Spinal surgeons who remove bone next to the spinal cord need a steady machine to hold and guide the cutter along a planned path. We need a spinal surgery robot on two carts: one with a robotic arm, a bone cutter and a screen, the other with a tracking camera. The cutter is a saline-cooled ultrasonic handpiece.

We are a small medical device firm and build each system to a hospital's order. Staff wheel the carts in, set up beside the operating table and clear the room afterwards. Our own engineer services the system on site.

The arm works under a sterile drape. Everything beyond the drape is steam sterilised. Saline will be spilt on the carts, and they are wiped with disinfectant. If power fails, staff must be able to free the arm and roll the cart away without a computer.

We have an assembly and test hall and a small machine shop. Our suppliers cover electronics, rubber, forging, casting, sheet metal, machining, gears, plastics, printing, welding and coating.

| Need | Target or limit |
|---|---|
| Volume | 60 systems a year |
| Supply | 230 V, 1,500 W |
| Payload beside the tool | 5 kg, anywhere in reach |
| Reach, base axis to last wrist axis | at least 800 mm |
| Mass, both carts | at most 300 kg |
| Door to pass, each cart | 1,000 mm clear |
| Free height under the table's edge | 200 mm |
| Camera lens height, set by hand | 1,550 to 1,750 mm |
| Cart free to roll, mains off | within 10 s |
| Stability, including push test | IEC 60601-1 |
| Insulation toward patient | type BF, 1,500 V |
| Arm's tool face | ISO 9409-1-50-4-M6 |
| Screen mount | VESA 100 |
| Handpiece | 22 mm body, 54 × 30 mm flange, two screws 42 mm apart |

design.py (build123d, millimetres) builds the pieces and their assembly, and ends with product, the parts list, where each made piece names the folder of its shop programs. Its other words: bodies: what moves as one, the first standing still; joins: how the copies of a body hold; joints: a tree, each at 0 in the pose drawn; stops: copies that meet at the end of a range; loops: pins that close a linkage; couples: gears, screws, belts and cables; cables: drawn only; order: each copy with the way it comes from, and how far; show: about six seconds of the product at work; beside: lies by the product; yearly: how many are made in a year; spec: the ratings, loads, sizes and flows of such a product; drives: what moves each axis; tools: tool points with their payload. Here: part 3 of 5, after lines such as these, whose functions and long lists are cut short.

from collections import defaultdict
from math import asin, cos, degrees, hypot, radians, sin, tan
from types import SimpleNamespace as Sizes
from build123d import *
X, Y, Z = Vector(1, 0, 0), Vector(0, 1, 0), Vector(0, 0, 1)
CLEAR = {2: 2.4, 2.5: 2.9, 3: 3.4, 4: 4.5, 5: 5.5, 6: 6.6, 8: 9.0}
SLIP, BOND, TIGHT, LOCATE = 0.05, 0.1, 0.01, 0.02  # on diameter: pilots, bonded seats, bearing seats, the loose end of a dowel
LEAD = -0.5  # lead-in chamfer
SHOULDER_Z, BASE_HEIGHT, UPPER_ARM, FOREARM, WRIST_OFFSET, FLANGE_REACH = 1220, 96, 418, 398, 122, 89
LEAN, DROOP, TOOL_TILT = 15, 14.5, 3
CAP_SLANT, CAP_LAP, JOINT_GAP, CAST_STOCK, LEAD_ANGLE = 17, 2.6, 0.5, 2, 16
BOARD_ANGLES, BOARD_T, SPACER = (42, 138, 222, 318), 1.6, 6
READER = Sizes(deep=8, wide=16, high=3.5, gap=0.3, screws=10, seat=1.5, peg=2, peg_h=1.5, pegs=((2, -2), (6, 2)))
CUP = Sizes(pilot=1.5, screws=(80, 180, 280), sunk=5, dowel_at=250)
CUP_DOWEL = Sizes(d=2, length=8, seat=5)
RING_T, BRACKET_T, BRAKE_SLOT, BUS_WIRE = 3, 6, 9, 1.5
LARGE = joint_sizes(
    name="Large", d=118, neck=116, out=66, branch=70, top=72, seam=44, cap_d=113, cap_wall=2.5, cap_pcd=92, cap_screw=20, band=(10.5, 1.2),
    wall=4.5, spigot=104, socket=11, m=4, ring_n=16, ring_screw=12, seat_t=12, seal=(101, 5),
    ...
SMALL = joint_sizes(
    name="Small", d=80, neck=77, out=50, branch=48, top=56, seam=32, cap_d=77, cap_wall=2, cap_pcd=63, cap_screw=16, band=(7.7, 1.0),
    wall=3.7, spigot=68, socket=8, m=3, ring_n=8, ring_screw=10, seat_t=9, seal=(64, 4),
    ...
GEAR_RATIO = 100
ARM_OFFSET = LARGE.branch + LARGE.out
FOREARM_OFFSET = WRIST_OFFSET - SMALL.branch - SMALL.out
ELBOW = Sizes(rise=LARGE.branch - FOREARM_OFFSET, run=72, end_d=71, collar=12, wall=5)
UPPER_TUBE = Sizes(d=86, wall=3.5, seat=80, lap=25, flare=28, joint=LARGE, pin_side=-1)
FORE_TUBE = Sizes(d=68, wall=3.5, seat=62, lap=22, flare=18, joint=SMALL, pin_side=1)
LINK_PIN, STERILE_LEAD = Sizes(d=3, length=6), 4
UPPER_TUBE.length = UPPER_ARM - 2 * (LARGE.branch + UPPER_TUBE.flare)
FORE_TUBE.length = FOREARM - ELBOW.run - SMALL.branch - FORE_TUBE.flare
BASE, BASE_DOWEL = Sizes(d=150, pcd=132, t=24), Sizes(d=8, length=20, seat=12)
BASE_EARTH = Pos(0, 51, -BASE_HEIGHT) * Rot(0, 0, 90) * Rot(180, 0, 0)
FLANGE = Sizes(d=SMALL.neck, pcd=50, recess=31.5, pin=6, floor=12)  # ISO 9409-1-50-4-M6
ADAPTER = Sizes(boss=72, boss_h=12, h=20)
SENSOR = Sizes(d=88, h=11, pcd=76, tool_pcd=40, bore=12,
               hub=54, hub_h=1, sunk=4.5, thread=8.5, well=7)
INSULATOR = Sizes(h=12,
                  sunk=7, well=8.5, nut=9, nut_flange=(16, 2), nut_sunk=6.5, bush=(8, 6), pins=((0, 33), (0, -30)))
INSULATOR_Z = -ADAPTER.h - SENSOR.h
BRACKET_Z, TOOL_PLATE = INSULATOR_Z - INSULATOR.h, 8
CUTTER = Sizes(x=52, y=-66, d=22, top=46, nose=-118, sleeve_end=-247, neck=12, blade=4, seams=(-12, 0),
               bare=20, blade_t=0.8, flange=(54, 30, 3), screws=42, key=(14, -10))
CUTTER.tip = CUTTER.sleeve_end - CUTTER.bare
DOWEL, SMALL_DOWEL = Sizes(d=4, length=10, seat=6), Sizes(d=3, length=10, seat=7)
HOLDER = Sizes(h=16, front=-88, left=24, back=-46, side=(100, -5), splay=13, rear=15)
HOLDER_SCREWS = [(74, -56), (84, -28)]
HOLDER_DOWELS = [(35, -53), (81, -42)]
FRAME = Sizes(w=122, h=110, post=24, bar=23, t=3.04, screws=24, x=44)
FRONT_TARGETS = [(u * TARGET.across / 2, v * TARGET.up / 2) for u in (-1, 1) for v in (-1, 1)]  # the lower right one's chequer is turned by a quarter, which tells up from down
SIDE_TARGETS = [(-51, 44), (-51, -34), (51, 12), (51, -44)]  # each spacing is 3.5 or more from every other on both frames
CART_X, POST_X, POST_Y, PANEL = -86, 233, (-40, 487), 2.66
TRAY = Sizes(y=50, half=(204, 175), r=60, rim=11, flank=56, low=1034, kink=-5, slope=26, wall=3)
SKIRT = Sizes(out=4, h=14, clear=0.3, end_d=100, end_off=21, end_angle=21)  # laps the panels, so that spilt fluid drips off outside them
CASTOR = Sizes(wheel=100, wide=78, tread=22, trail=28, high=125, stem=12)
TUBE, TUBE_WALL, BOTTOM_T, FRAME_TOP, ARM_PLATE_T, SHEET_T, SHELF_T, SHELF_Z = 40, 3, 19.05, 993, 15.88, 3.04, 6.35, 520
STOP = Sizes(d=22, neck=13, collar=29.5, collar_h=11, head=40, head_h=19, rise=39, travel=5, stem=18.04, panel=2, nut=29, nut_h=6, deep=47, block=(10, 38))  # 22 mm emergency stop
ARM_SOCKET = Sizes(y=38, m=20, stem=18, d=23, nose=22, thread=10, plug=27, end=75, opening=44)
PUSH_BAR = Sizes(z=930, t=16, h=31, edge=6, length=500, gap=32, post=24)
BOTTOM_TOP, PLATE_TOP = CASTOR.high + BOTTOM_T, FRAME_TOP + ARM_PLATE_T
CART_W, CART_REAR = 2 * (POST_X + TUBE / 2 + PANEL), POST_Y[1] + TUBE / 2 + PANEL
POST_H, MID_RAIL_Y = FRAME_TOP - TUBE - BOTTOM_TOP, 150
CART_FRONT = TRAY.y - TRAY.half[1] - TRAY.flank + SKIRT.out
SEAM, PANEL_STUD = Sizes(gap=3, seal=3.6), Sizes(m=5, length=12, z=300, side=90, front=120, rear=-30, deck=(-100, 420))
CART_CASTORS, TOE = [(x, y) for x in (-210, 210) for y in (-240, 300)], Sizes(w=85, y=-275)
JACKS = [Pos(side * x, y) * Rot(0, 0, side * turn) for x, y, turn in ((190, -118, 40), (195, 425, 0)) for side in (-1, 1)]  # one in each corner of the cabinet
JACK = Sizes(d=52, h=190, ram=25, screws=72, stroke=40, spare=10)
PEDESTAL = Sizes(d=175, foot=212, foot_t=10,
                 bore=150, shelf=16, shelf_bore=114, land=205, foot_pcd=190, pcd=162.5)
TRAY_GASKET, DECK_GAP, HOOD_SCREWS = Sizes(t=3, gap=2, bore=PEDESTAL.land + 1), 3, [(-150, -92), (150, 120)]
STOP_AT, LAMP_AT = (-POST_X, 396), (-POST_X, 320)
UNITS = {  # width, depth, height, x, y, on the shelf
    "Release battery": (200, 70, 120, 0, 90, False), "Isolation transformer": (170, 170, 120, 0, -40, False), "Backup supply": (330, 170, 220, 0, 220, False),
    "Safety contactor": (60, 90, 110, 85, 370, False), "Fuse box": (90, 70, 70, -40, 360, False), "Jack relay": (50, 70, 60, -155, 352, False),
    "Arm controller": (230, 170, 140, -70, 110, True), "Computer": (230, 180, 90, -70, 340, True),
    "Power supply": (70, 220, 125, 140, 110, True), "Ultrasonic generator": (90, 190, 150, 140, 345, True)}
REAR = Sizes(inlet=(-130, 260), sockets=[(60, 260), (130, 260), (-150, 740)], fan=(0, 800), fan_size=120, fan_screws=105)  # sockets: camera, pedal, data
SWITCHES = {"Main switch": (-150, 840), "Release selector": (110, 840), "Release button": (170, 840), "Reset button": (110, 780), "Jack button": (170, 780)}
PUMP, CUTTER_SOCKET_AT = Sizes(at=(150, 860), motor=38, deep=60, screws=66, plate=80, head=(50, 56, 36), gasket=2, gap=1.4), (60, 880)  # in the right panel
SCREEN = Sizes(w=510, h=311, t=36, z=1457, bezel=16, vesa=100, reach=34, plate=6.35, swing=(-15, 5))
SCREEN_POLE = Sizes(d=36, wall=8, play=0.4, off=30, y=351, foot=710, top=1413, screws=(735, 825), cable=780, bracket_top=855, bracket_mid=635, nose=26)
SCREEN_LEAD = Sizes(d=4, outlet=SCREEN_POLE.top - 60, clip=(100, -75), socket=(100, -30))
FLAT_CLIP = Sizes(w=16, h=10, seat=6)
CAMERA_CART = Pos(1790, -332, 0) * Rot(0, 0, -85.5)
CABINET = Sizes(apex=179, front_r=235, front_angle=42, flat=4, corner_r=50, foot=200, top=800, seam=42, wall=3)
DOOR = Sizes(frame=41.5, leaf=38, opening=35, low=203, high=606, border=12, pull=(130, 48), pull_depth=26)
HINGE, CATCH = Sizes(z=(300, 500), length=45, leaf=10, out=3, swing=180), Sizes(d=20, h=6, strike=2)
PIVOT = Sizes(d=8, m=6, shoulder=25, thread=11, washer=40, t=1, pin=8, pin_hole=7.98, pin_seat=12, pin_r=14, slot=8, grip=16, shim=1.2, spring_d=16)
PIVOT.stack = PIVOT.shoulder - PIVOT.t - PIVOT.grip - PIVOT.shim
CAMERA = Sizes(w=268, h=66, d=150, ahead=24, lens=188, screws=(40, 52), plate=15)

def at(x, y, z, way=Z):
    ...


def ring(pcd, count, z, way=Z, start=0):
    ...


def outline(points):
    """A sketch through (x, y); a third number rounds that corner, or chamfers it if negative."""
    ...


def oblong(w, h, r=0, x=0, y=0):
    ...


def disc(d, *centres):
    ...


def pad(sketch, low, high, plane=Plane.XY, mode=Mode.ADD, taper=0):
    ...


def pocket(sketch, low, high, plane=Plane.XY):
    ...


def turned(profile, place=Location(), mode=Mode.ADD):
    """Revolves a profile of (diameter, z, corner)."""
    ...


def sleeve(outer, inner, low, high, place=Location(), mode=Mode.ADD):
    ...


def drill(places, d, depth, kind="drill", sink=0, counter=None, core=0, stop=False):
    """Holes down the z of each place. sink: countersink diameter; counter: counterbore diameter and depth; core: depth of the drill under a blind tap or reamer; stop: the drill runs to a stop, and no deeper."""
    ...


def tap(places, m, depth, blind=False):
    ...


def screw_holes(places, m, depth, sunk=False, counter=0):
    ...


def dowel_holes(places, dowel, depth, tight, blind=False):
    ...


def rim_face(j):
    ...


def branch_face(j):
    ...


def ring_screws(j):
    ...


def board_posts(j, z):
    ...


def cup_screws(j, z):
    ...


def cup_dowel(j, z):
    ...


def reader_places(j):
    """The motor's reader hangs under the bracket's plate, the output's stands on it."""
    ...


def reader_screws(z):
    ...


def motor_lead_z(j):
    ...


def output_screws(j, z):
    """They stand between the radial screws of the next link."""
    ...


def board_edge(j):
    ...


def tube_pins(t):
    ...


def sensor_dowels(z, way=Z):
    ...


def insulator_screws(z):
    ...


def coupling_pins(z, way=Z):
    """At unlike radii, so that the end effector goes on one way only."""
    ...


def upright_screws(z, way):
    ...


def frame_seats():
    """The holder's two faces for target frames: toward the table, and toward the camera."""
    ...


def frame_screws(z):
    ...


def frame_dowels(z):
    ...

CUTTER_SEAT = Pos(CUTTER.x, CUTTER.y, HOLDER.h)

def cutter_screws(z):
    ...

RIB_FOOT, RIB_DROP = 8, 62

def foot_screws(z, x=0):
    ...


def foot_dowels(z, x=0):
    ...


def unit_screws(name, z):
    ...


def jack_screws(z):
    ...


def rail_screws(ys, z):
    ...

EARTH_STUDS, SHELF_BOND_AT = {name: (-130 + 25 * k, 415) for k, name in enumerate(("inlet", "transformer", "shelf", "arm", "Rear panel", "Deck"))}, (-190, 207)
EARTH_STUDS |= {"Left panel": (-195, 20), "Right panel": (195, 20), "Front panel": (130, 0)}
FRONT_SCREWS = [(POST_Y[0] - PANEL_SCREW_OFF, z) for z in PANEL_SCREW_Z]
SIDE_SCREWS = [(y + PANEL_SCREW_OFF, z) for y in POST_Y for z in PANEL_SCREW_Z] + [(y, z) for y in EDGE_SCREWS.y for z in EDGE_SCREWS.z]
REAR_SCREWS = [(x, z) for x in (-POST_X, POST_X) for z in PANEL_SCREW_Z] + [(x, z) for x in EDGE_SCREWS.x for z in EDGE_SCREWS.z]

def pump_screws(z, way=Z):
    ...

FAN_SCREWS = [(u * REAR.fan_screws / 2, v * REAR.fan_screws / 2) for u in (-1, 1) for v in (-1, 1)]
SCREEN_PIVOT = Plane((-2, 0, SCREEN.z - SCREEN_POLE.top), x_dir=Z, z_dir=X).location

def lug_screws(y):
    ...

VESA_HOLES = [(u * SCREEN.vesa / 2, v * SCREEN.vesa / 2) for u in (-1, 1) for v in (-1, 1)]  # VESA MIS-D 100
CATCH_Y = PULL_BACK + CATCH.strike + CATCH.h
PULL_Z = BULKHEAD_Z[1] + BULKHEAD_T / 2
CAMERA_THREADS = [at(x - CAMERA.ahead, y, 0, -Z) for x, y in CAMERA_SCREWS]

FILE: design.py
def make_handpiece():
    """Saline enters at the nipple on top and leaves by a cross hole in the shank, inside the guide sleeve."""
    c, seat = CUTTER, BRACKET_Z + HOLDER.h
    long, wide, thick = c.flange
    with BuildPart() as cutter:
        turned([(0, c.tip), (c.blade, c.tip, 1.5), (c.blade, c.nose - 15), (c.neck, c.nose - 15, LEAD), (c.neck, c.nose), (15, c.nose), (c.d - SLIP, c.nose + 36), (c.d - SLIP, c.top, 2),
                (12, c.top), (12, c.top + 3, 1), (8, c.top + 3), (8, c.top + 8), (4, c.top + 10), (3, c.top + 30), (0, c.top + 30)])
        for side in (-1, 1):  # the flat blade and its bevelled edge
            flank = [(0.05, c.tip - 1), (0.05, c.tip), (c.blade_t / 2, c.tip + 2), (c.blade_t / 2, c.sleeve_end), (c.blade, c.sleeve_end + 20), (c.blade, c.tip - 1)]
            pocket(outline([(side * x, z) for x, z in flank]), -c.blade, c.blade, Plane.XZ)
        for z in c.seams:
            sleeve(c.d + 1, c.d - 0.6, z, z + 0.6, mode=Mode.SUBTRACT)
        pad(oblong(long, wide, 5), seat, seat + thick)
        screw_holes(cutter_screws(seat + thick), 4, thick)
        dowel_holes([at(*c.key, seat + thick)], SMALL_DOWEL, thick, tight=False)
        turned([(0, 0), (6, 0), (6, 22), (0, 22)], CUTTER_OUTLET)
        pocket(disc(1.5), c.nose - 26, c.top + 30)
        drill([at(c.blade / 2, 0, c.nose - 24, X)], 1, c.blade)
    return cutter.part


def make_thumb_screw():
    """DIN 464, M4 x 12."""
    with BuildPart() as screw:
        turned([(0, -12), (4, -12, -0.4), (4, 0), (8, 0), (8, 6), (16, 6, -0.4), (16, 9.5, -0.4), (0, 9.5)])
    return screw.part


def make_lead_clip(t):
    """Holds the handpiece's lead and hose on the far side of an arm tube"""
    r = t.d / 2
    with BuildPart() as clip:
        pad(oblong(10, 16, 1, r + 3), -8, 8)
        pocket(disc(t.d), -8, 8)
        pocket(oblong(STERILE_LEAD + 0.5, 2 * STERILE_LEAD + 1, 2, r + STERILE_LEAD), -8, 8)
        pocket(oblong(4, STERILE_LEAD - 1, x=r + 7), -8, 8)
    return clip.part


def make_flat_clip(d):
    """Sticks on a flat face, and grips a lead that runs along x"""
    c = FLAT_CLIP
    with BuildPart() as clip:
        pad(oblong(c.w, c.w, 2), 0, c.h)
        pocket(disc(d, (0, c.seat)), -c.w / 2, c.w / 2, Plane.YZ)
        pocket(oblong(d - 1, c.h, y=c.seat + c.h / 2), -c.w / 2, c.w / 2, Plane.YZ)
    return clip.part


CUTTER_OUTLET = Pos(5, -2, CUTTER.top - 10) * Rot(0, 0, -25) * Rot(0, 27, 0)


def make_handpiece_boot():
    with BuildPart() as boot:
        turned([(0, 22), (8, 22), (6.5, 54, 1), (0, 54)], CUTTER_OUTLET)
    return boot.part


def make_castor_stem():
    with BuildPart() as stem:
        turned([(0, -50), (16, -50), (16, -10), (44, -10), (44, 0), (CASTOR.stem, 0), (CASTOR.stem, 18, -1), (0, 18)])
    return stem.part


CASTOR_AXLE = Plane((CASTOR.trail, 0, CASTOR.wheel / 2 - CASTOR.high), x_dir=X, z_dir=Y)


def make_castor_body():
    half = CASTOR.wide / 2 - CASTOR.tread - 0.2
    with BuildPart() as body:
        pad(disc(CASTOR.wheel - 8), -half, half, CASTOR_AXLE)
        pad(disc(2 * half - 1), -75, -20)
        pad(disc(50), -26, -10.1)
        pocket(disc(16.1), -50.1, 0)
        pocket(disc(10.1), -half, half, CASTOR_AXLE)
        pad(oblong(30, 2 * half - 4, 3, CASTOR.trail + 45), -72, -64)
        with BuildSketch(Plane.XY.offset(-72)):  # brake pedal
            with BuildLine():
                heel, horn = CASTOR.trail + CASTOR.wheel / 2 + 2, CASTOR.wide / 2 - 2
                Polyline((heel + 4, horn), (heel, horn), (heel, -horn), (heel + 4, -horn))
                SagittaArc((heel + 4, horn), (heel + 4, -horn), 16)
            make_face()
        extrude(amount=8, dir=Z)
    return body.part


def make_castor_wheels():
    outer, inner = CASTOR.wide / 2, CASTOR.wide / 2 - CASTOR.tread
    half = [(0, outer - 1), (52, outer - 1), (54, outer - 3), (58, outer), (CASTOR.wheel, outer, 5), (CASTOR.wheel, inner, 2), (10, inner)]
    with BuildPart() as wheels:
        turned(half + [(p[0], -p[1], *p[2:]) for p in half[::-1]], CASTOR_AXLE.location)
    return wheels.part


def make_floor_jack():
    with BuildPart() as jack:
        pad(oblong(JACK.screws + 20, JACK.d + 6, 10), 0, 8)
        turned([(0, 8), (JACK.d, 8), (JACK.d, JACK.h, 4), (0, JACK.h)])
        pocket(disc(JACK.ram + 0.1), 0, 60 + JACK.stroke - JACK.spare)
        screw_holes(jack_screws(8), 8, 8)
    return jack.part


def make_floor_jack_ram():
    with BuildPart() as ram:
        turned([(0, -BOTTOM_TOP), (JACK.d - 8, -BOTTOM_TOP), (JACK.d - 8, 14 - BOTTOM_TOP, 4), (JACK.ram, 14 - BOTTOM_TOP), (JACK.ram, 60), (0, 60)])
    return ram.part


def make_unit(w, d, h):
    """A cased electrical unit with mounting flanges and cooling ribs; its terminals are on top."""
    with BuildPart() as case:
        pad(oblong(w + 32, d, 4), 0, 2)
        pad(oblong(w, d, 4), 2, h)
        with Locations((0, 0, h / 2)), GridLocations(10, d, int(w / 10) - 2, 2):
            Box(4, 3, h * 0.6, mode=Mode.SUBTRACT)
        with GridLocations(w + 16, d - 30, 2, 2):
            Hole(CLEAR[5] / 2)
    return case.part


def make_stop_collar():
    with BuildPart() as collar:
        turned([(0, -STOP.neck), (STOP.d, -STOP.neck), (STOP.d, 0), (STOP.collar, 0), (STOP.collar, STOP.collar_h, 1.2), (0, STOP.collar_h)])
        pocket(disc(STOP.stem + 0.3), STOP.collar_h - STOP.travel - 1, STOP.collar_h)
    return collar.part


def make_stop_button():
    with BuildPart() as button:
        low, under = STOP.collar_h - 0.8, STOP.rise - STOP.head_h
        turned([(0, low), (STOP.stem, low), (STOP.stem, under), (STOP.head, under, 1.5), (STOP.head, STOP.rise, STOP.head_h / 2), (0, STOP.rise)])
        with BuildSketch(Plane.XY.offset(STOP.rise)):  # arrows show the way to release it
            for a in (0, 120, 240):
                SlotArc(CenterArc((0, 0), 0.19 * STOP.head, a, 60), 0.035 * STOP.head)
            with PolarLocations(0.19 * STOP.head, 3):
                RegularPolygon(0.07 * STOP.head, 3, rotation=30)
        extrude(amount=-0.7, mode=Mode.SUBTRACT)
    return button.part


def make_stop_nut():
    with BuildPart() as nut:
        sleeve(STOP.nut, STOP.d, -STOP.panel - STOP.nut_h, -STOP.panel)
        with PolarLocations(STOP.nut / 2, 12):
            Cylinder(0.05 * STOP.nut, 2 * STOP.neck, mode=Mode.SUBTRACT)
    return nut.part


def make_stop_contacts():
    w, length = STOP.block
    with BuildPart() as contacts:
        pad(oblong(STOP.collar, STOP.collar, 2), -STOP.neck - 6, -STOP.neck)
        for x in (-w / 2, w / 2):
            pad(oblong(w - 0.3, length, x=x), -STOP.deep, -STOP.neck - 6)
            for side in (-1, 1):
                y = side * (length / 2 - 5)
                pocket(oblong(4.5, 12, x=x, y=side * length / 2), 5.75 - STOP.deep, 10.25 - STOP.deep)
                pocket(disc(6.5, (x, y)), -STOP.deep, 3 - STOP.deep)
                pad(disc(5.5, (x, y)), 1 - STOP.deep, 3.4 - STOP.deep)  # terminal screw
                pocket(oblong(5.5, 1, x=x, y=y), -STOP.deep, 1.8 - STOP.deep)
    return contacts.part


def make_lamp():
    with BuildPart() as lamp:
        turned([(0, -24), (12, -24), (12, 0), (14, 0), (14, 3), (10, 3), (10, 20, 4), (0, 20)])
    return lamp.part


def make_inlet():
    with BuildPart() as inlet:
        pad(oblong(27.2, 47.2, 2), -28, 0)
        pad(oblong(31, 51.5, 2), 0, 3)
        pad(oblong(50, 10, 5), 0, 3)
        screw_holes([at(x, 0, 3) for x in (-20, 20)], 3, 3, sunk=True)
        pocket(outline([(-12, -21), (12, -21), (12, -5, -4), (-12, -5, -4)]), -14, 3)
        pad(oblong(19, 12, 1, 0, 15), 3, 6)
    return inlet.part


def make_socket():
    with BuildPart() as part:
        turned([(0, -18), (16, -18), (16, 0), (22, 0), (22, 3), (18, 3), (18, 30, 2), (9, 42), (0, 42)])
    return part.part


def make_fan():
    with BuildPart() as fan:
        pad(oblong(REAR.fan_size, REAR.fan_size, 6), 0, 25)
        sleeve(REAR.fan_size - 5, 44, 0, 25, mode=Mode.SUBTRACT)
        with Locations((0, 0, 12)), PolarLocations(39, 7):
            Box(39, 22, 1.5, rotation=(40, 0, 0))
        screw_holes([at(*p, 25) for p in FAN_SCREWS], 4, 25)
    return fan.part


def make_pedal():
    with BuildPart() as pedal:
        pad(outline([(0, 0), (134, 0), (134, 18, 5), (30, 38, 10), (0, 38, 5)]), -40, 40, Plane.XZ)
    return pedal.part


def make_screen():
    with BuildPart() as screen:
        pad(oblong(SCREEN.w, SCREEN.h, 10), SCREEN.t - 14, SCREEN.t)
        loft([oblong(SCREEN.w - 120, SCREEN.h - 70, 20), Pos(0, 0, SCREEN.t - 14) * oblong(SCREEN.w - 20, SCREEN.h - 20, 20)])
        pocket(oblong(SCREEN.w - 2 * SCREEN.bezel, SCREEN.h - 2 * SCREEN.bezel), SCREEN.t - 2, SCREEN.t)
        pocket(oblong(50, 50, 5), 0, 5)
        tap([at(*p, 0, -Z) for p in VESA_HOLES], 4, 10)
    return screen.part


def make_screen_glass():
    with BuildPart() as glass:
        pad(oblong(SCREEN.w - 2 * SCREEN.bezel - 2.4, SCREEN.h - 2 * SCREEN.bezel - 2.4), SCREEN.t - 2, SCREEN.t - 0.3)
    return glass.part


def make_camera():
    c = CAMERA
    with BuildPart() as camera:
        pad(oblong(c.w, c.h, c.h / 2, 0, c.h / 2), -c.d / 2, c.d / 2, Plane.YZ)
        fillet(camera.faces().sort_by(Axis.X)[0].edges(), 16)
        fillet(camera.faces().sort_by(Axis.X)[-1].edges(), 4)
        for side in (-1, 1):
            pocket(oblong(52, 42, 21, side * c.lens / 2, c.h / 2), c.d / 2 - 8, c.d / 2, Plane.YZ)
        pocket(oblong(c.w - 11, c.h - 11, c.h / 2 - 5.5, 0, c.h / 2) - oblong(c.w - 13, c.h - 13, c.h / 2 - 6.5, 0, c.h / 2), c.d / 2 - 1, c.d / 2, Plane.YZ)  # seam round the face plate
        pocket(oblong(72, 28, 4, 0, c.h / 2 - 1), c.d / 2 - 3, c.d / 2, Plane.YZ)
        pocket(disc(4, (0, c.h - 9)), c.d / 2 - 3, c.d / 2, Plane.YZ)
        tap(CAMERA_THREADS, 4, 9)
    return camera.part


def make_camera_lens():
    with BuildPart() as lens:
        pad(oblong(52, 42, 21), -8, -1, Plane.YZ)
        turned([(0, -3), (22, -5), (26, -5), (32, -1), (0, -1)], at(0, 0, 0, X), Mode.SUBTRACT)
    return lens.part


# ---- Where each copy goes, what it moves with, and in which step it is fitted

PLACES, BODIES, SCREWS = defaultdict(list), defaultdict(list, cart=[]), {}
JOINS, JOINTS, STOPS, LOOPS, COUPLES, DRIVES, CABLES, ORDER = [], [], [], [], [], [], [], []
CART = Pos(CART_X, 0, 0)
ARM_SOCKET_AT = at(0, ARM_SOCKET.y, PLATE_TOP, -Z)


def spot(place, *point):
    return [round(v, 4) for v in (place * Pos(*point)).position]


def heading(place, way=Z):
    return [round(v, 7) for v in (place * Pos(way)).position - place.position]


def copy_of(piece, place, body):
    PLACES[piece].append(place)
    BODIES[body].append(f"{piece}-{len(PLACES[piece])}")
    return BODIES[body][-1]


def put(steps, copies, way, travel=150, **how):
    steps.append({"put": copies, "from": list(way), "travel": travel, **how})


def fit(steps, piece, place, body, way=Z, travel=150, **joins):
    """One copy, brought in along its own axis `way`; joins: glue=copy, press=copy, weld=[copies]."""
    name = copy_of(piece, place, body)
    put(steps, [name], heading(place, way), travel)
    for kind, others in joins.items():
        JOINS.extend([name, other, kind] for other in ([others] if isinstance(others, str) else others))
    return name


def fit_group(steps, name, own, way, travel):
    steps.append({"group": name, "steps": own})
    put(steps, ["@" + name], way, travel)


def screws(steps, kind, m, length, frame, places, body, head=""):
    """The screws of arm and boom go in with removable threadlocker; those of the ABS caps go in dry, and so do the stainless ones of the end effector."""
    piece, by_way = f"{kind} screw M{m}x{length} {head}".strip(), defaultdict(list)
    SCREWS[piece] = (kind, m, length)
    for p in places:
        by_way[tuple(round(v, 5) + 0.0 for v in heading(frame * p))].append(copy_of(piece, frame * p, body))
    for way, copies in by_way.items():
        put(steps, copies, way, length + 130)


def band(steps, j, face, body, mark=0):
    screws(steps, "Sunk", j.m, j.ring_screw, face, [p * Pos(0, 0, -0.2) for p in ring_screws(j)], body)
    name = copy_of(f"{j.name} band", face * Rot(0, 0, 360 * mark / j.ring_n), body)
    steps.append({"put": [name], "in_place": "opened"})


def way(body, place, point, direction):
    return body, Vector(spot(place, *point)), Vector(heading(place, Vector(direction).normalized())), Vector(heading(place, Y))


def clipped(body, clip):
    return [way(body, clip, (end * FLAT_CLIP.w / 2, 0, FLAT_CLIP.seat), X) for end in (-1, 1)]


def wires(d, colours, points):
    """Wires that run side by side through the same points."""
    for k, colour in enumerate(colours):
        through, last = [], points[0][3]
        for body, point, direction, side in points:
            last = side if side.dot(last) >= 0 else -side
            through.append([body, [round(v, 2) for v in point + last * (k - (len(colours) - 1) / 2) * (d + 0.1)], [round(v, 4) for v in direction]])
        CABLES.append({"d": d, "finish": f"{colour} plastic", "through": through})


def bearing(steps, piece, place, fixed, turning, seat, shaft, side):
    outer, inner = copy_of(piece + " outer ring", place, fixed), copy_of(piece + " inner ring", place, turning)
    put(steps, [outer, inner], heading(place, side))
    JOINS.extend([[outer, seat, "glue"], [inner, shaft, "press"]])  # retaining compound on the outer ring

def arm_joint(name, j, frame, clock, own, other, carried, limits=(-360, 360), flange=None, on_branch=None):
    """A whole joint, built aside. own: the housing's body; other: the output's; carried: the housing is the side that moves."""
    here, out = frame.location, Plane(frame.origin, x_dir=clock, z_dir=frame.z_dir).location
    n, rotor, steps, cartridge, gear, output, rear = j.name, name + " rotor", [], [], [], [], []
    lift = lambda z, place=here: place * Pos(0, 0, z)
    up, down = heading(here), heading(here, -Z)

    unit = [copy_of(f"{n} gear housing", here, own), copy_of(f"{n} gear output", out, other), copy_of(f"{n} gear input", here, rotor)]
    put(gear, unit, up)
    shaft = fit(gear, f"{n} motor shaft", here, rotor)
    screws(gear, "Cap", j.small_m, j.in_screw, here, ring(j.in_pcd, 6, j.rotor_top), rotor)
    magnets = fit(gear, f"{n} rotor", here, rotor, glue=shaft)
    can = fit(cartridge, f"{n} motor housing", here, own)
    bearing(cartridge, f"{n} motor bearing", lift(j.wall_z), own, rotor, can, shaft, -Z)
    fit(cartridge, "Bracket dowel", here * cup_dowel(j, j.cup_z - CUP_DOWEL.seat), own, press=can)
    stator = fit(cartridge, f"{n} stator", here, own, -Z, glue=can)
    fit_group(cartridge, name + " gear", gear, down, 150)

    housing = fit(steps, f"{n} housing", here, own)
    fit_group(steps, name + " cartridge", cartridge, down, 150)
    screws(steps, "Cap", j.m, j.gear_screw, here, ring(j.gear_pcd, j.gear_n, j.gear_z - j.gear_t, -Z), own)
    fit(steps, f"{n} lip seal", lift(1.5 - j.out), own, -Z, press=housing)
    if on_branch:
        on_branch(steps, here * branch_face(j))
    disk = fit(output, flange or f"{n} output flange", out, other)
    tube = fit(output, f"{n} cable tube", out, other, glue=disk)
    if flange:
        fit(output, "Base seal", lift(BASE.t - BASE_HEIGHT), other, press=disk)
    fit_group(steps, name + " output", output, down, 170)
    screws(steps, "Cap", j.m, j.out_screw, out, output_screws(j, j.spigot_z + j.m), other)

    brake = [copy_of(f"{n} brake", lift(j.brake_z), own), copy_of(f"{n} brake disc", lift(j.brake_z), rotor)]
    put(steps, brake, up)  # the disc floats on the shaft's flat, so that both its faces grip
    screws(steps, "Cap", j.small_m, j.brake_screw, here, ring(j.brake_pcd, 3, j.brake_z + j.brake_h - 2, start=60), own)
    fit(steps, f"{n} motor encoder ring", lift(j.plate_z - 1 - RING_T), rotor, glue=shaft)
    bracket = fit(rear, f"{n} encoder bracket", here, own)
    for place in reader_places(j):
        fit(rear, "Encoder reader", here * place, own)
        screws(rear, "Cap", 2, 6, here * place, reader_screws(READER.seat), own)
    fit_group(steps, name + " encoders", rear, up, 100)
    screws(steps, "Cap", j.small_m, j.cup_screw, here, cup_screws(j, j.plate_top - CUP.sunk), own)
    bearing(steps, f"{n} tube bearing", lift(j.plate_top - j.tube_bearing[2]), own, other, bracket, tube, Z)
    fit(steps, f"{n} output encoder ring", lift(j.plate_top + 0.5, out), other, glue=tube)
    put(steps, [copy_of(f"{n} spacer", here * p, own) for p in board_posts(j, j.plate_top)], up)
    fit(steps, f"{n} drive board", lift(j.board_z), own)
    screws(steps, "Cap", j.small_m, 16, here, board_posts(j, j.board_z + BOARD_T), own)

    def close(last):
        fit(last, f"{n} cap gasket", here * rim_face(j), own, Z.rotate(Axis.Y, CAP_SLANT), 80, glue=housing)  # self-adhesive
        fit(last, f"{n} cap", here, own, travel=80)
        screws(last, "Cap", 3, j.cap_screw, here, ring(j.cap_pcd, 3, j.cap_seat, start=60), own)

    axis = {"type": "hinge", "at": spot(here, 0, 0, -j.out), "axis": up}
    JOINTS.append({"name": name, "on": other if carried else own, "moves": own if carried else other, "range": list(limits), **axis})
    JOINTS.append({"name": rotor, "on": own, "moves": rotor, **axis})
    COUPLES.append({"follows": rotor, "drive": name, "ratio": GEAR_RATIO if carried else -GEAR_RATIO, "between": [unit[2], unit[1]], "unit": True})
    DRIVES.append({"joint": name, "by": [stator, magnets], "rated": j.rated, "peak": j.peak, "speed": j.speed, "brake": True})

    def to_board(turn, x, y, z, d, colours):
        place, r, level = here * Rot(0, 0, turn), 3.2 * d, j.board_z - 1.5
        wires(d, colours, [way(own, place, *p) for p in (((x, y, z), X), ((j.lane - r, y, z), X), ((j.lane, y, z + r), Z), ((j.lane, y, level - r), Z), ((j.lane - r, y, level), -X), ((board_edge(j), y, level), -X))])

    to_board(LEAD_ANGLE, j.stator / 2 - j.rim, 0, motor_lead_z(j), j.phase[0], [colour for colour in ("red", "yellow", "blue") for _ in range(j.phase[1])])
    to_board(-LEAD_ANGLE, j.brake_d / 2, 1.1, j.plate_z - 7, 0.9, ("orange", "black"))
    to_board(-LEAD_ANGLE, j.ring_d / 2 + READER.gap + READER.deep, -1, j.plate_z - 2.6, 1.2, ("grey",))
    loop, start, level = j.ring_d / 2 + READER.gap + READER.deep / 2, -READER.wide / 2, j.plate_top + 1.8  # half a turn of slack: it is plugged in before the board goes down
    wires(1.2, ("grey",), [way(own, here, *p) for p in (((start, loop, level), -X), ((start - loop, 0, level), -Y), ((start, -loop, j.board_z - 2), X), ((0, -loop, j.board_z - 0.6), X))])

    plug_z, bend, turn = j.board_z + BOARD_T + 1.6, j.tube_bore / 2 + 3, j.lane - board_edge(j)
    entry = j.branch - j.socket + 2
    return Sizes(
        steps=steps, close=close, name=name, face=here * branch_face(j), out=out,
        from_output=[way(other, out, (0, 0, j.spigot_z + 6), Z), way(own, here, (0, 0, plug_z - bend), Z), way(own, here, (-bend, 0, plug_z), -X)],
        from_branch=[way(own, here, *p) for p in (((entry, 0, 0), -X), ((j.lane, 0, entry - j.lane), Z), ((j.lane, 0, plug_z - turn), Z), ((board_edge(j), 0, plug_z), -X))])


def backward(points):
    return [(body, point, -direction, side) for body, point, direction, side in points[::-1]]


def castors(steps, name, frame, spots, turn, body):
    for k, p in enumerate(spots, 1):
        place, fork, wheels = frame * Pos(*p, CASTOR.high) * Rot(0, 0, turn), f"{name} castor {k}", f"{name} wheels {k}"
        put(steps, [copy_of("Castor stem", place, body), copy_of("Castor body", place, fork), copy_of("Castor wheels", place, wheels)], -Z, 60)
        JOINTS.append({"name": fork, "type": "hinge", "on": body, "moves": fork, "at": spot(place, 0, 0, -30), "axis": [0, 0, 1]})
        JOINTS.append({"name": wheels, "type": "hinge", "on": fork, "moves": wheels, "at": spot(place, CASTOR_AXLE.origin), "axis": heading(place, Y)})


# The screw is tight on its shoulder, whose length sets the springs; 1000 N give 5.8 N m of friction. At the aiming grip the camera pans at 10 N, before the boom swings (15 N),
# and the boom lifts at 9 N, before the camera tilts (26 N). Weight asks 1.7 N m of the camera's tilt and 2.4 of the screen's; the gas spring leaves 1.3 of the lift's 7.5
SPRING_STACKS = {  # disc thickness, how they are stacked, free height, newtons as fitted
    "Heavy disc springs": (0.8, "4 nested pairs in series", 8, 1650), "Tilt disc springs": (0.9, "7 in series", 8.75, 1060),
    "Lift disc springs": (0.8, "7 in series", 8.4, 650), "Pan disc springs": (0.4, "10 in series", 9, 120)}
PIVOT_SPRINGS = {"boom swing": "Heavy", "boom elbow": "Heavy", "boom lift": "Lift", "camera tilt": "Tilt", "camera pan": "Pan", "screen tilt": "Heavy"}


def pivot(steps, name, seat, seat_copy, seat_body, eye, eye_body, limits, carried=False):
    """Pin and lining on the seat, then the eye's piece (a call that fits it), a thrust washer, the disc springs and the shoulder screw."""
    pin = fit(steps, "Stop pin", seat * Pos(PIVOT.pin_r, 0, -PIVOT.pin_seat), seat_body, press=seat_copy)
    washer = fit(steps, "Friction washer", seat, seat_body)
    steps, eye_copy = eye()
    fit(steps, "Pivot washer", seat * Pos(0, 0, PIVOT.t + PIVOT.grip), seat_body)
    fit(steps, PIVOT_SPRINGS[name] + " disc springs", seat * Pos(0, 0, PIVOT.shoulder - PIVOT.stack), seat_body)
    fit(steps, "Pivot screw", seat, seat_body)
    JOINTS.append({"name": name, "type": "hinge", "on": eye_body if carried else seat_body, "moves": seat_body if carried else eye_body, "at": spot(seat, 0, 0, 8),
                   "axis": heading(seat, -Z if carried else Z), "range": list(limits), "holds_by": [washer, eye_copy]})
    STOPS.extend({"joint": name, "at": end, "between": [pin, eye_copy]} for end in limits)


def earth_stud(steps, place, length):
    fit(steps, "Toothed washer", place, "cart")
    fit(steps, "Earth lug", place * Pos(0, 0, 0.6), "cart")
    screws(steps, "Cap", 5, length, place, [Pos(0, 0, 1.6)], "cart")


PANEL_BONDS = {  # on the inner faces, the lugs upward
    piece: CART * Plane((x, y, PANEL_STUD.z), x_dir=Z.cross(inward), z_dir=inward).offset(PANEL).location for piece, x, y, inward in (
        ("Left panel", -CART_W / 2, PANEL_STUD.side, X), ("Right panel", CART_W / 2, PANEL_STUD.side, -X), ("Front panel", PANEL_STUD.front, CART_FRONT, Y), ("Rear panel", PANEL_STUD.rear, CART_REAR, -Y))}
DECK_BOND = CART * Plane((*PANEL_STUD.deck, FRAME_TOP), x_dir=X, z_dir=-Z).location


def bonded_panel(steps, piece, place, stud=None, t=PANEL):
    panel, stud = fit(steps, piece, place, "cart"), PANEL_BONDS.get(piece, stud)
    fit(steps, "Panel stud", stud * Pos(0, 0, -t), "cart", -Z, press=panel)
    for part, z in (("Toothed washer", 0), ("Earth lug", 0.6), ("Lock nut M5", 1.6)):
        fit(steps, part, stud * Pos(0, 0, z), "cart")
    return panel


def hang_panel(steps, name, own, out):
    """It is offered up low, and pushed up behind skirt and drip seal."""
    steps += [{"group": name, "steps": own}, {"put": ["@" + name], "path": [[0, 0, -SKIRT.h - 2], list(out * 150)]}]


def side_screws(side, spots):
    return [at(side * CART_W / 2, y, z, X * side) for y, z in spots]


def cross_rail(steps, y, top, between):
    own = []
    rail = fit(own, "Cross rail", CART * Pos(0, y, top - TUBE / 2), "cart", weld=between)
    for p in rail_screws([y], top):
        fit(own, "Frame bush", CART * p, "cart", weld=rail)
    fit_group(steps, rail.lower(), own, Z, 600)


def units(steps, on_shelf, level):
    for name, (_, _, _, x, y, shelf) in UNITS.items():
        if shelf == on_shelf:
            steps.append({"put": [copy_of(name, CART * Pos(x, y, level), "cart")], "path": [[0, 0, 20], [0, 700 if y > 200 else -450, 0]]})
            screws(steps, "Cap", 5, 8 if on_shelf else 10, CART, unit_screws(name, level + 2), "cart")


def robot_cart(steps):
    plate = fit(steps, "Bottom plate", CART * Pos(0, 0, CASTOR.high), "cart")
    posts = {(x, y): fit(steps, "Frame post", CART * Pos(x, y, BOTTOM_TOP), "cart", weld=plate) for x in (-POST_X, POST_X) for y in POST_Y}  # MIG fillet welds
    for x in (-POST_X, POST_X):
        fit(steps, "Frame bush", CART * at(x, POST_Y[1] + TUBE / 2, PUSH_BAR.z, Y), "cart", weld=posts[x, POST_Y[1]])
    mast = fit(steps, "Screen post", CART * Pos(-POST_X, SCREEN_POLE.y, BOTTOM_TOP), "cart", weld=plate)
    for y in POST_Y:
        cross_rail(steps, y, SHELF_Z, [posts[x, y] for x in (-POST_X, POST_X)])
    rails = [fit(steps, piece, CART * Pos(x, POST_Y[0] - TUBE / 2, FRAME_TOP - TUBE / 2) * Rot(0, 0, 90), "cart", weld=[posts[x, y] for y in POST_Y] + [mast] * (x < 0))
             for piece, x in (("Switch rail", -POST_X), ("Side rail", POST_X))]
    for y in (*POST_Y, MID_RAIL_Y):
        cross_rail(steps, y, FRAME_TOP, rails)
    for side in (-1, 1):
        fit(steps, "Screen lead bush", CART * at(side * (TUBE / 2 - 6) - POST_X, SCREEN_POLE.y, SCREEN_POLE.cable, X * side), "cart", travel=60, glue=mast)
    castors(steps, "cart", CART, CART_CASTORS, 90, "cart")
    units(steps, False, BOTTOM_TOP)
    for k, p in enumerate(JACKS, 1):
        place, name = CART * p * Pos(0, 0, BOTTOM_TOP), f"jack {k}"
        jack = [copy_of("Floor jack", place, "cart"), copy_of("Floor jack ram", place, name)]
        put(steps, jack, Z, 400)
        for screw in jack_screws(8):
            screws(steps, "Cap", 8, 20, place, [screw], "cart")
        JOINTS.append({"name": name, "type": "slide", "on": "cart", "moves": name, "at": spot(place, 0, 0, 30), "axis": [0, 0, 1], "range": [-JACK.spare, JACK.stroke - JACK.spare]})
        DRIVES.append({"joint": name, "by": jack, "rated": 1500, "peak": 1500, "speed": 6, "brake": True})
    for p in EARTH_STUDS.values():
        earth_stud(steps, CART * Pos(*p, BOTTOM_TOP), 10)
    fit(steps, "Shelf", CART * Pos(0, 0, SHELF_Z), "cart", Y, 700)
    screws(steps, "Button", 6, 16, CART, rail_screws(POST_Y, SHELF_Z + SHELF_T), "cart")
    steps.append({"put": [copy_of("Edge trim", CART * Pos(0, 0, SHELF_Z), "cart")], "in_place": "opened"})
    earth_stud(steps, CART * Pos(*SHELF_BOND_AT, SHELF_Z + SHELF_T), 8)
    units(steps, True, SHELF_Z + SHELF_T)
    arm_plate = fit(steps, "Arm plate", CART * Pos(0, 0, FRAME_TOP), "cart")
    screws(steps, "Sunk", 6, 25, CART, rail_screws((POST_Y[0], MID_RAIL_Y), PLATE_TOP), "cart")
    for p in foot_dowels(PLATE_TOP - BASE_DOWEL.seat):
        fit(steps, "Base dowel", p, "cart", press=arm_plate)
    front = []
    fit(front, "Seam seal", CART, "cart", Y, glue=bonded_panel(front, "Front panel", CART))
    fit_group(steps, "front panel", front, -Y, 250)
    screws(steps, "Button", 4, 8, CART, side_screws(-1, FRONT_SCREWS) + side_screws(1, FRONT_SCREWS), "cart")
    fit(steps, "Tray hood", CART * Pos(0, 0, FRAME_TOP), "cart")
    tray_floor = PLATE_TOP + TRAY.wall
    put(steps, [copy_of("Sealing washer", CART * Pos(*p, tray_floor), "cart") for p in HOOD_SCREWS], Z)
    screws(steps, "Button", 4, 12, CART, [at(*p, tray_floor + 1) for p in HOOD_SCREWS], "cart")
    fit(steps, "Tray gasket", Pos(0, 0, tray_floor), "cart")
    deck, deck_top = [], FRAME_TOP + SHEET_T
    sheet = bonded_panel(deck, "Deck", CART * Pos(0, 0, FRAME_TOP), DECK_BOND, SHEET_T)
    fit(deck, "Ready lamp", CART * Pos(*LAMP_AT, deck_top), "cart")
    fit(deck, "Ready lamp nut", CART * at(*LAMP_AT, FRAME_TOP, -Z), "cart")
    place = CART * Pos(*STOP_AT, deck_top)
    put(deck, [copy_of("Stop collar", place, "cart"), copy_of("Stop button", place, "stop button")], Z, 150)
    fit(deck, "Stop nut", place * Pos(0, 0, STOP.panel - SHEET_T), "cart", -Z)
    fit(deck, "Stop contacts", place, "cart", -Z)
    JOINTS.append({"name": "emergency stop", "type": "slide", "on": "cart", "moves": "stop button", "at": spot(place, 0, 0, STOP.rise), "axis": [0, 0, -1], "range": [0, STOP.travel]})
    fit_group(steps, "deck", deck, Z, 250)
    screws(steps, "Button", 6, 12, CART, rail_screws(POST_Y[1:], deck_top), "cart")
    fit(steps, "Deck seal", CART * Pos(0, 0, FRAME_TOP), "cart", travel=250, glue=sheet)
    fit(steps, "Drip seal", CART * Pos(0, 0, FRAME_TOP), "cart", Y, 400, glue=sheet)
    left = []
    panel = bonded_panel(left, "Left panel", CART * Plane.YZ.offset(-CART_W / 2).location)
    fit(left, "Screen lead bush", CART * at(PANEL - CART_W / 2, SCREEN_POLE.y, SCREEN_POLE.cable, -X), "cart", travel=60, glue=panel)
    hang_panel(steps, "left panel", left, -X)
    screws(steps, "Button", 4, 8, CART, side_screws(-1, SIDE_SCREWS), "cart")
    screen_mast(steps)
    back, rear = [], CART * Plane.XZ.offset(-CART_REAR).location
    bonded_panel(back, "Rear panel", rear)
    fit(back, "Mains inlet", rear * Pos(*REAR.inlet) * Rot(0, 180, 0), "cart")
    screws(back, "Sunk", 3, 12, rear * Pos(*REAR.inlet) * Rot(0, 180, 0), [at(x, 0, 3) for x in (-20, 20)], "cart")
    put(back, [copy_of("Lock nut M3", rear * Pos(*REAR.inlet) * Pos(x, 0, PANEL), "cart") for x in (-20, 20)], -Y)
    for piece, p in zip(("Panel connector", "Enable connector", "Data connector"), REAR.sockets):  # each takes only its own plug
        fit(back, piece, rear * Pos(*p) * Rot(0, 180, 0), "cart")
        fit(back, "Panel connector nut", rear * Pos(*p, PANEL), "cart")
    for piece, p in SWITCHES.items():
        fit(back, piece, rear * Pos(*p, PANEL) * Rot(0, 180, 0), "cart", -Z)
        fit(back, "Switch nut", rear * Pos(*p) * Rot(0, 180, 0), "cart")
    fit(back, "Fan", rear * Pos(*REAR.fan, PANEL), "cart")
    screws(back, "Button", 4, 35, rear * Pos(*REAR.fan), [at(*p, 0, -Z) for p in FAN_SCREWS], "cart")
    put(back, [copy_of("Lock nut M4", rear * Pos(*REAR.fan) * Pos(*p, PANEL + 25), "cart") for p in FAN_SCREWS], -Y)
    hang_panel(steps, "rear panel", back, Y)
    screws(steps, "Button", 4, 8, CART, [at(x, CART_REAR, z, Y) for x, z in REAR_SCREWS], "cart")
    bar = CART * Plane((0, CART_REAR, PUSH_BAR.z), x_dir=X, z_dir=Y).location
    put(steps, [copy_of("Push bar post", bar * Pos(x, 0, 0), "cart") for x in (-POST_X, POST_X)], Y)
    fit(steps, "Push bar", bar * Pos(0, 0, PUSH_BAR.gap + PUSH_BAR.t / 2), "cart")
    screws(steps, "Sunk", 6, 60, bar, [at(x, 0, PUSH_BAR.gap + PUSH_BAR.t) for x in (-POST_X, POST_X)], "cart")


def close_cart(steps):
    """The arm's plug is screwed on through the open right side, 170 inside it."""
    steps.append({"put": [copy_of("Arm plug", ARM_SOCKET_AT, "cart")], "path": [[0, 0, -80], [260, 0, 0]]})
    own, right = [], CART * Plane.YZ.offset(CART_W / 2 - PANEL).location
    pump = right * Pos(*PUMP.at, PANEL + PUMP.gap)
    bonded_panel(own, "Right panel", right)
    fit(own, "Handpiece connector", right * Pos(*CUTTER_SOCKET_AT, PANEL), "cart")
    fit(own, "Panel connector nut", right * at(*CUTTER_SOCKET_AT, 0, -Z), "cart")
    fit(own, "Pump gasket", pump * Pos(0, 0, -PUMP.gap), "cart")
    fit(own, "Saline pump", pump, "cart")
    screws(own, "Button", 4, 16, pump, pump_screws(3), "cart")
    put(own, [copy_of("Lock nut M4", pump * p, "cart") for p in pump_screws(-PANEL - PUMP.gap, -Z)], -X)
    hang_panel(steps, "right panel", own, X)
    screws(steps, "Button", 4, 8, CART, side_screws(1, SIDE_SCREWS), "cart")


MAST = CART * Pos(-CART_W / 2 - SCREEN_POLE.off, SCREEN_POLE.y, 0)
SCREEN_BACK = MAST * Plane((PIVOT.grip / 2 - 1, -SCREEN.reach, SCREEN.z), x_dir=X, z_dir=-Y).location
SCREEN_CLIP = SCREEN_BACK * Plane(SCREEN_LEAD.clip, x_dir=Y, z_dir=-Z).location


def screen_mast(steps):
    fit(steps, "Screen bracket", MAST, "cart", -X)
    pole = fit(steps, "Screen pole", MAST, "cart", travel=500)
    fit(steps, "Tube plug", MAST * Pos(0, 0, SCREEN_POLE.foot), "cart", -Z, press=pole)
    fit(steps, "Screen lead bush", MAST * at(SCREEN_POLE.d / 2 - 7, 0, SCREEN_LEAD.outlet, X), "cart", glue=pole)
    screws(steps, "Cap", 6, 30, MAST, [at(SCREEN_POLE.off + PANEL + TUBE_WALL, 0, z, X) for z in SCREEN_POLE.screws], "cart")
    top, head = MAST * Pos(0, 0, SCREEN_POLE.top), []
    post = fit(steps, "Tilt post", top, "cart")
    screws(steps, "Button", 5, 16, top, [at(0, SCREEN_POLE.d / 2, -14, Y)], "cart")

    def screen():
        lug = fit(head, "Tilt lug", top, "screen")
        fit(head, "Screen plate", SCREEN_BACK * Pos(0, 0, -SCREEN.plate), "screen")
        screws(head, "Button", 4, 12, top, lug_screws(-SCREEN.reach), "screen")
        put(head, [copy_of("Screen", SCREEN_BACK, "screen"), copy_of("Screen glass", SCREEN_BACK, "screen")], -Y)
        screws(head, "Button", 4, 12, SCREEN_BACK, [at(*p, -SCREEN.plate, -Z) for p in VESA_HOLES], "screen")
        fit(head, "Screen lead clip", SCREEN_CLIP, "screen", glue="Screen-1")
        fit_group(steps, "screen", head, X, 900)
        return steps, lug

    pivot(steps, "screen tilt", top * SCREEN_PIVOT, post, "cart", screen, "screen", SCREEN.swing)


UP_ARM, ALONG_FOREARM, TOOL_UP = Z.rotate(Axis.X, LEAN), -Y.rotate(Axis.X, DROOP), Z.rotate(Axis.Y, -TOOL_TILT)
SHOULDER = Z * SHOULDER_Z
ELBOW_AT = SHOULDER + UP_ARM * UPPER_ARM
WRIST = ELBOW_AT + ALONG_FOREARM * FOREARM
HAND = WRIST - X * WRIST_OFFSET - Y * (SMALL.out + SMALL.branch)
TOOL = Plane(HAND - TOOL_UP * FLANGE_REACH, x_dir=Y.cross(TOOL_UP), z_dir=TOOL_UP).location
ELBOW_BEND, ELBOW_LIMIT = 90 - LEAN + DROOP, 160


def link_pins(steps, t, face, body, tube):
    for p in tube_pins(t):
        fit(steps, "Link pin", face * Pos(0, 0, t.flare) * p * Pos(0, 0, -LINK_PIN.length - 0.1), body, press=tube)


def lead_clips(steps, piece, t, face, body, tube):
    places = [face * Pos(0, 0, t.flare + z) for z in (40, t.length - 40)]
    for place in places:
        fit(steps, piece, place, body, X, glue=tube)
    return [place * Pos(t.d / 2 + STERILE_LEAD, 0, 0) for place in places]


def sterile_set(upper_clips, fore_clips):
    """The handpiece's own lead and the saline hose. They are fitted for each operation, outside the arm, and the controller then keeps each joint within a quarter turn of this pose"""
    def along_arm(s):
        free = lambda body, origin, x, y, z, direction: way(body, Pos(origin), (x, y, z), direction)
        return [free("cart", SHOULDER, 190, 80 - s, -110, (-1, 0, 0.7)), free("shoulder", SHOULDER, 0, 130 - s, -50, (-1, 0, 0.2)), free("upper arm", SHOULDER, s - ARM_OFFSET, 85, 40, (0, -0.6, 1)),
                *(way("upper arm", clip, (0, -s, 0), Z) for clip in upper_clips),
                free("upper arm", ELBOW_AT, -90, 90, -35 - s, (1, 0, 0.5)), free("forearm", ELBOW_AT, 20, 10, -25 - s, -Y),
                *(way("forearm", clip, (0, s, 0), -Z) for clip in fore_clips[::-1]),
                free("forearm", WRIST, 10 - s, 75, -80, -Z), free("forearm", WRIST, 5 - s, 35, -170, -Y),  # the loop that the wrist's three joints take up
                way("tool", TOOL, (100 - s, 65, -10), (-0.1, -0.4, 1)), way("tool", TOOL, (82 - s, -2, 70), (-0.1, -0.1, 1))]

    apart, cutter = STERILE_LEAD / 2 + 0.1, TOOL * Pos(CUTTER.x, CUTTER.y, 0)
    side = lambda out, y, z, direction: way("cart", CART, (CART_W / 2 + out, y, z), direction)
    (y, z), (u, v), track = CUTTER_SOCKET_AT, PUMP.at, PUMP.gap + PUMP.head[2] - 9
    wires(STERILE_LEAD, ("light grey",), [side(42, y, z, X), side(80, y + 5, z + 90, Z), *along_arm(-apart), way("tool", cutter, (40, 22, 120), -Y), way("tool", cutter * CUTTER_OUTLET, (0, 0, 54), -Z)])
    wires(STERILE_LEAD, ("clear",), [side(track, u, v - PUMP.head[1] / 2, Z), side(track, u, v + PUMP.head[1] / 2, Z), side(60, u - 35, v + 150, (0, -0.4, 1)), *along_arm(apart),
                                     way("tool", cutter, (12, 30, 106), (-0.4, -1, 0)), way("tool", cutter, (0, 0, CUTTER.top + 30), -Z)])


def arm(steps):
    j2 = arm_joint("J2", LARGE, Plane(SHOULDER - X * ARM_OFFSET, x_dir=UP_ARM, z_dir=-X), Z, "upper arm", "shoulder", True)
    j3 = arm_joint("J3", LARGE, Plane(ELBOW_AT - X * ARM_OFFSET, x_dir=-UP_ARM, z_dir=-X), ALONG_FOREARM, "upper arm", "forearm", False, (ELBOW_BEND - ELBOW_LIMIT, ELBOW_BEND + ELBOW_LIMIT))
    j4 = arm_joint("J4", SMALL, Plane(WRIST - X * FOREARM_OFFSET, x_dir=-ALONG_FOREARM, z_dir=X), Y, "forearm", "wrist 1", False)
    j5 = arm_joint("J5", SMALL, Plane(WRIST - X * WRIST_OFFSET, x_dir=X, z_dir=Y), TOOL_UP, "wrist 1", "wrist 2", False)
    j6 = arm_joint("J6", SMALL, Plane(HAND, x_dir=Y, z_dir=TOOL_UP), Y.cross(TOOL_UP), "wrist 2", "tool", False)

    link = []
    tube = fit(link, "Upper arm tube", j2.face * Pos(0, 0, UPPER_TUBE.flare), "upper arm")
    for joint in (j2, j3):
        fit(link, "Upper arm end", joint.face, "upper arm", -Z, glue=tube)
    link_pins(link, UPPER_TUBE, j2.face, "upper arm", tube)
    upper_clips = lead_clips(link, "Upper arm clip", UPPER_TUBE, j2.face * Rot(0, 0, -90), "upper arm", tube)
    fit_group(j2.steps, "upper arm", link, UP_ARM, 500)
    band(j2.steps, LARGE, j2.face, "upper arm", 4)

    def shoulder(own, face):
        fit_group(own, "J2", j2.steps, -X, 60)
        band(own, LARGE, face, "shoulder")

    j1 = arm_joint("J1", LARGE, Plane(SHOULDER, x_dir=-X, z_dir=Z), X, "shoulder", "cart", True, flange="Base bracket", on_branch=shoulder)
    column, foot, seat = [], Pos(0, 0, PLATE_TOP), SHOULDER_Z - BASE_HEIGHT
    pedestal = fit(column, "Pedestal", foot * Pos(0, 0, PEDESTAL.foot_t), "cart")
    for p in ring(BASE.pcd, 2, seat - BASE_DOWEL.seat):
        fit(column, "Base dowel", p, "cart", press=pedestal)
    fit_group(column, "J1", j1.steps, Z, 100)
    screws(column, "Cap", 8, 30, Location(), ring(BASE.pcd, 4, seat - PEDESTAL.shelf, -Z, 45), "cart")
    earth_stud(column, Pos(SHOULDER) * BASE_EARTH, 10)
    floor = []
    fit(floor, "Pedestal foot", foot, "cart")
    fit(floor, "Arm connector", ARM_SOCKET_AT, "cart")
    fit_group(column, "pedestal foot", floor, -Z, 150)
    screws(column, "Sunk", 6, 20, foot, ring(PEDESTAL.pcd, 6, 0, -Z), "cart")
    fit_group(steps, "pedestal", column, Z, 700)
    for p in foot_screws(PEDESTAL.foot_t):
        steps.append({"put": [copy_of("Sunk screw M6x25", foot * p, "cart")], "path": [[0, 0, 90], [0, 70 if p.position.Y > 0 else -70, 0], [0, 0, 700]]})
    fit_group(steps, "J3", j3.steps, UP_ARM, 200)
    band(steps, LARGE, j3.face, "upper arm", 4)

    link, elbow = [], Plane(ELBOW_AT - X * LARGE.branch, x_dir=ALONG_FOREARM, z_dir=-X).location
    tube = fit(link, "Forearm tube", j4.face * Pos(0, 0, FORE_TUBE.flare), "forearm")
    fit(link, "Forearm end", j4.face, "forearm", -Z, glue=tube)
    fit(link, "Elbow", elbow, "forearm", -X, glue=tube)
    link_pins(link, FORE_TUBE, j4.face, "forearm", tube)
    fore_clips = lead_clips(link, "Forearm clip", FORE_TUBE, j4.face * Rot(0, 0, 30), "forearm", tube)
    fit_group(steps, "forearm", link, X, 300)
    band(steps, LARGE, elbow, "forearm")
    for joint, body in ((j4, "forearm"), (j5, "wrist 1"), (j6, "wrist 2")):
        fit_group(steps, joint.name, joint.steps, heading(joint.face, -Z), 300)
        band(steps, SMALL, joint.face, body)
    flange = fit(steps, "Tool flange", TOOL, "tool", -Z)
    band(steps, SMALL, TOOL * Pos(0, 0, FLANGE_REACH - SMALL.out), "tool")
    for joint in (j1, j2, j3, j4, j5, j6):  # the caps go on when all leads are plugged in
        joint.close(steps)
    tool(steps, flange)

    heavy, light = (("brown",) * j.pairs + ("black",) * j.pairs + ("violet", "white") for j in (LARGE, SMALL))
    plug = lambda x: way("cart", Location(), (x, ARM_SOCKET.y, PLATE_TOP + ARM_SOCKET.stem), Z)
    coil = lambda k, r, z, slope=0.2: way("cart", Rot(0, 0, 72 * k), (0, r, PLATE_TOP + z), (-1, 0, slope))  # one turn in the pedestal: the foot comes 200 away with its wires on
    lug = Pos(SHOULDER) * BASE_EARTH
    wires(3, ("green",), [plug(-5), *(coil(k, 60, 26 + 14 * k) for k in (1, 2, 3)), coil(4, 48, 96, 0.5), way("cart", lug, (0, 16, 3.2), (0.4, -1, 0))])
    wires(BUS_WIRE, heavy, [plug(0), *(coil(k, 45, 35 + 9 * k) for k in range(1, 6)), coil(6, 32, 93, 0.4), coil(7, 12, 114, 1.5), *j1.from_output])
    wires(BUS_WIRE, heavy, backward(j1.from_branch) + j2.from_output)
    wires(BUS_WIRE, heavy, backward(j2.from_branch) + j3.from_branch)
    wires(BUS_WIRE, light, [*backward(j3.from_output), way("forearm", elbow, (ELBOW.rise, 0, -ELBOW.rise), X), *j4.from_branch])
    wires(BUS_WIRE, light, backward(j4.from_output) + j5.from_branch)
    wires(BUS_WIRE, light, backward(j5.from_output) + j6.from_branch)
    wires(BUS_WIRE, light[:-1], [*backward(j6.from_output), way("tool", TOOL, (0, 0, -ADAPTER.h - SENSOR.well), -Z)])
    sterile_set(upper_clips, fore_clips)


def tool(steps, flange):
    fit(steps, "Flange dowel", TOOL * Pos(FLANGE.pcd / 2, 0, -8), "tool", -Z, press=flange)
    adapter = fit(steps, "Sensor adapter", TOOL, "tool", -Z)
    screws(steps, "Cap", 6, 20, TOOL, ring(FLANGE.pcd, 4, 10 - ADAPTER.h, -Z, 45), "tool")
    for p in sensor_dowels(DOWEL.seat - ADAPTER.h, -Z):
        fit(steps, "Tool dowel", TOOL * p, "tool", press=adapter)
    fit(steps, "Force sensor", TOOL * Pos(0, 0, -ADAPTER.h), "tool", -Z)
    screws(steps, "Cap", 4, 12, TOOL, ring(SENSOR.pcd, 6, INSULATOR_Z + SENSOR.hub_h + SENSOR.sunk, -Z, 30), "tool")
    own, hub, top = [], TOOL * Pos(0, 0, INSULATOR_Z), TOOL * Pos(0, 0, BRACKET_Z)
    insulator = fit(own, "Insulating adapter", hub, "tool")
    fit(own, "Coupling nut", hub * Pos(0, 0, -INSULATOR.nut_sunk), "tool", press=insulator)
    for p in sensor_dowels(-DOWEL.seat):
        fit(own, "Tool dowel", hub * p, "tool", press=insulator)
    for p in coupling_pins(0):
        fit(own, "Coupling bush", top * p, "tool", -Z, press=insulator)
    fit_group(steps, "insulating adapter", own, heading(TOOL, -Z), 100)
    screws(steps, "Button", 4, 12, top, insulator_screws(INSULATOR.sunk), "tool")
    own = []
    bracket = fit(own, "Tool bracket", top, "tool")
    for piece, p in zip(("Round pin", "Diamond pin"), coupling_pins(0)):
        fit(own, piece, top * p, "tool", press=bracket)
    for p in HOLDER_DOWELS:
        fit(own, "Tool dowel", top * at(*p, -DOWEL.seat), "tool", press=bracket)
    holder = fit(own, "Tool holder", top, "tool")
    for p in [seat * p for seat in frame_seats() for p in frame_dowels(0)] + [CUTTER_SEAT * Pos(*CUTTER.key)]:
        fit(own, "Holder dowel", top * p * Pos(0, 0, -SMALL_DOWEL.seat), "tool", press=holder)
    screws(own, "Cap", 5, 16, top, [at(*p, -TOOL_PLATE, -Z) for p in HOLDER_SCREWS], "tool")
    fit(own, "Tool upright", top, "tool")
    fit(own, "Tool rib", top * Pos(0, 0, -TOOL_PLATE), "tool", -Z)
    screws(own, "Cap", 4, 25, top, upright_screws(-TOOL_PLATE - RIB_FOOT, -Z), "tool")
    cutter = TOOL * Pos(CUTTER.x, CUTTER.y, 0)
    put(own, [copy_of("Handpiece", cutter, "tool"), copy_of("Handpiece boot", cutter, "tool")], heading(cutter), 320)
    fit(own, "Guide sleeve", cutter * Pos(0, 0, CUTTER.nose), "tool", -Z)
    put(own, [copy_of("Thumb screw", top * CUTTER_SEAT * p, "tool") for p in cutter_screws(CUTTER.flange[2])], heading(cutter), 20)
    for seat, piece, spots in zip(frame_seats(), ("Target frame", "Side target frame"), (FRONT_TARGETS, SIDE_TARGETS)):
        array = []
        frame = fit(array, piece, top * seat, "tool")
        for p in spots:
            fit(array, "Target", top * seat * Pos(*p, FRAME.t), "tool", press=frame)
        fit_group(own, piece.lower(), array, heading(top * seat), 150)
        screws(own, "Button", 3, 8, top * seat, frame_screws(FRAME.t), "tool")
    fit_group(steps, "end effector", own, heading(TOOL, -Z), 200)
    fit(steps, "Knob screw", top * at(0, 0, -TOOL_PLATE, -Z), "tool", travel=40)  # finger tight it pulls 800 N, which holds 150 N across the blade


def cabinet_door(steps, shell):
    here, door = CAMERA_CART, []
    frame = fit(steps, "Door frame", here, CAMERA_BODY, -Y, glue=shell)
    catch = here * at(0, CATCH_Y - CATCH.h, PULL_Z, -Y)
    fit(steps, "Door magnet", catch, CAMERA_BODY)
    screws(steps, "Sunk", 4, 16, catch, [Location()], CAMERA_BODY)
    leaf = fit(door, "Door", here, "door")
    pull = fit(door, "Door pull", here * Pos(0, 0, PULL_Z), "door", Y, glue=leaf)
    fit(door, "Door strike", catch, "door", -Z, glue=pull)
    fit_group(steps, "door", door, heading(here, -Y), 200)
    seam = here * Pos(0, CABINET.front_r - CABINET.apex, 0) * Rot(0, 0, -DOOR.leaf - 0.1) * Pos(0, -CABINET.front_r - CABINET.wall, 0)
    for z in HINGE.z:
        fixed, moving = copy_of("Hinge frame leaf", seam * Pos(0, 0, z), CAMERA_BODY), copy_of("Hinge door leaf", seam * Pos(0, 0, z), "door")
        put(steps, [fixed, moving], heading(seam, -Y))
        JOINS.extend([[fixed, frame, "glue"], [moving, leaf, "glue"]])  # solvent cement
    JOINTS.append({"name": "door", "type": "hinge", "on": CAMERA_BODY, "moves": "door", "at": spot(seam, 0, -HINGE.out, HINGE.z[0]), "axis": [0, 0, -1], "range": [0, HINGE.swing]})
    STOPS.append({"joint": "door", "at": 0, "between": [leaf, shell]})
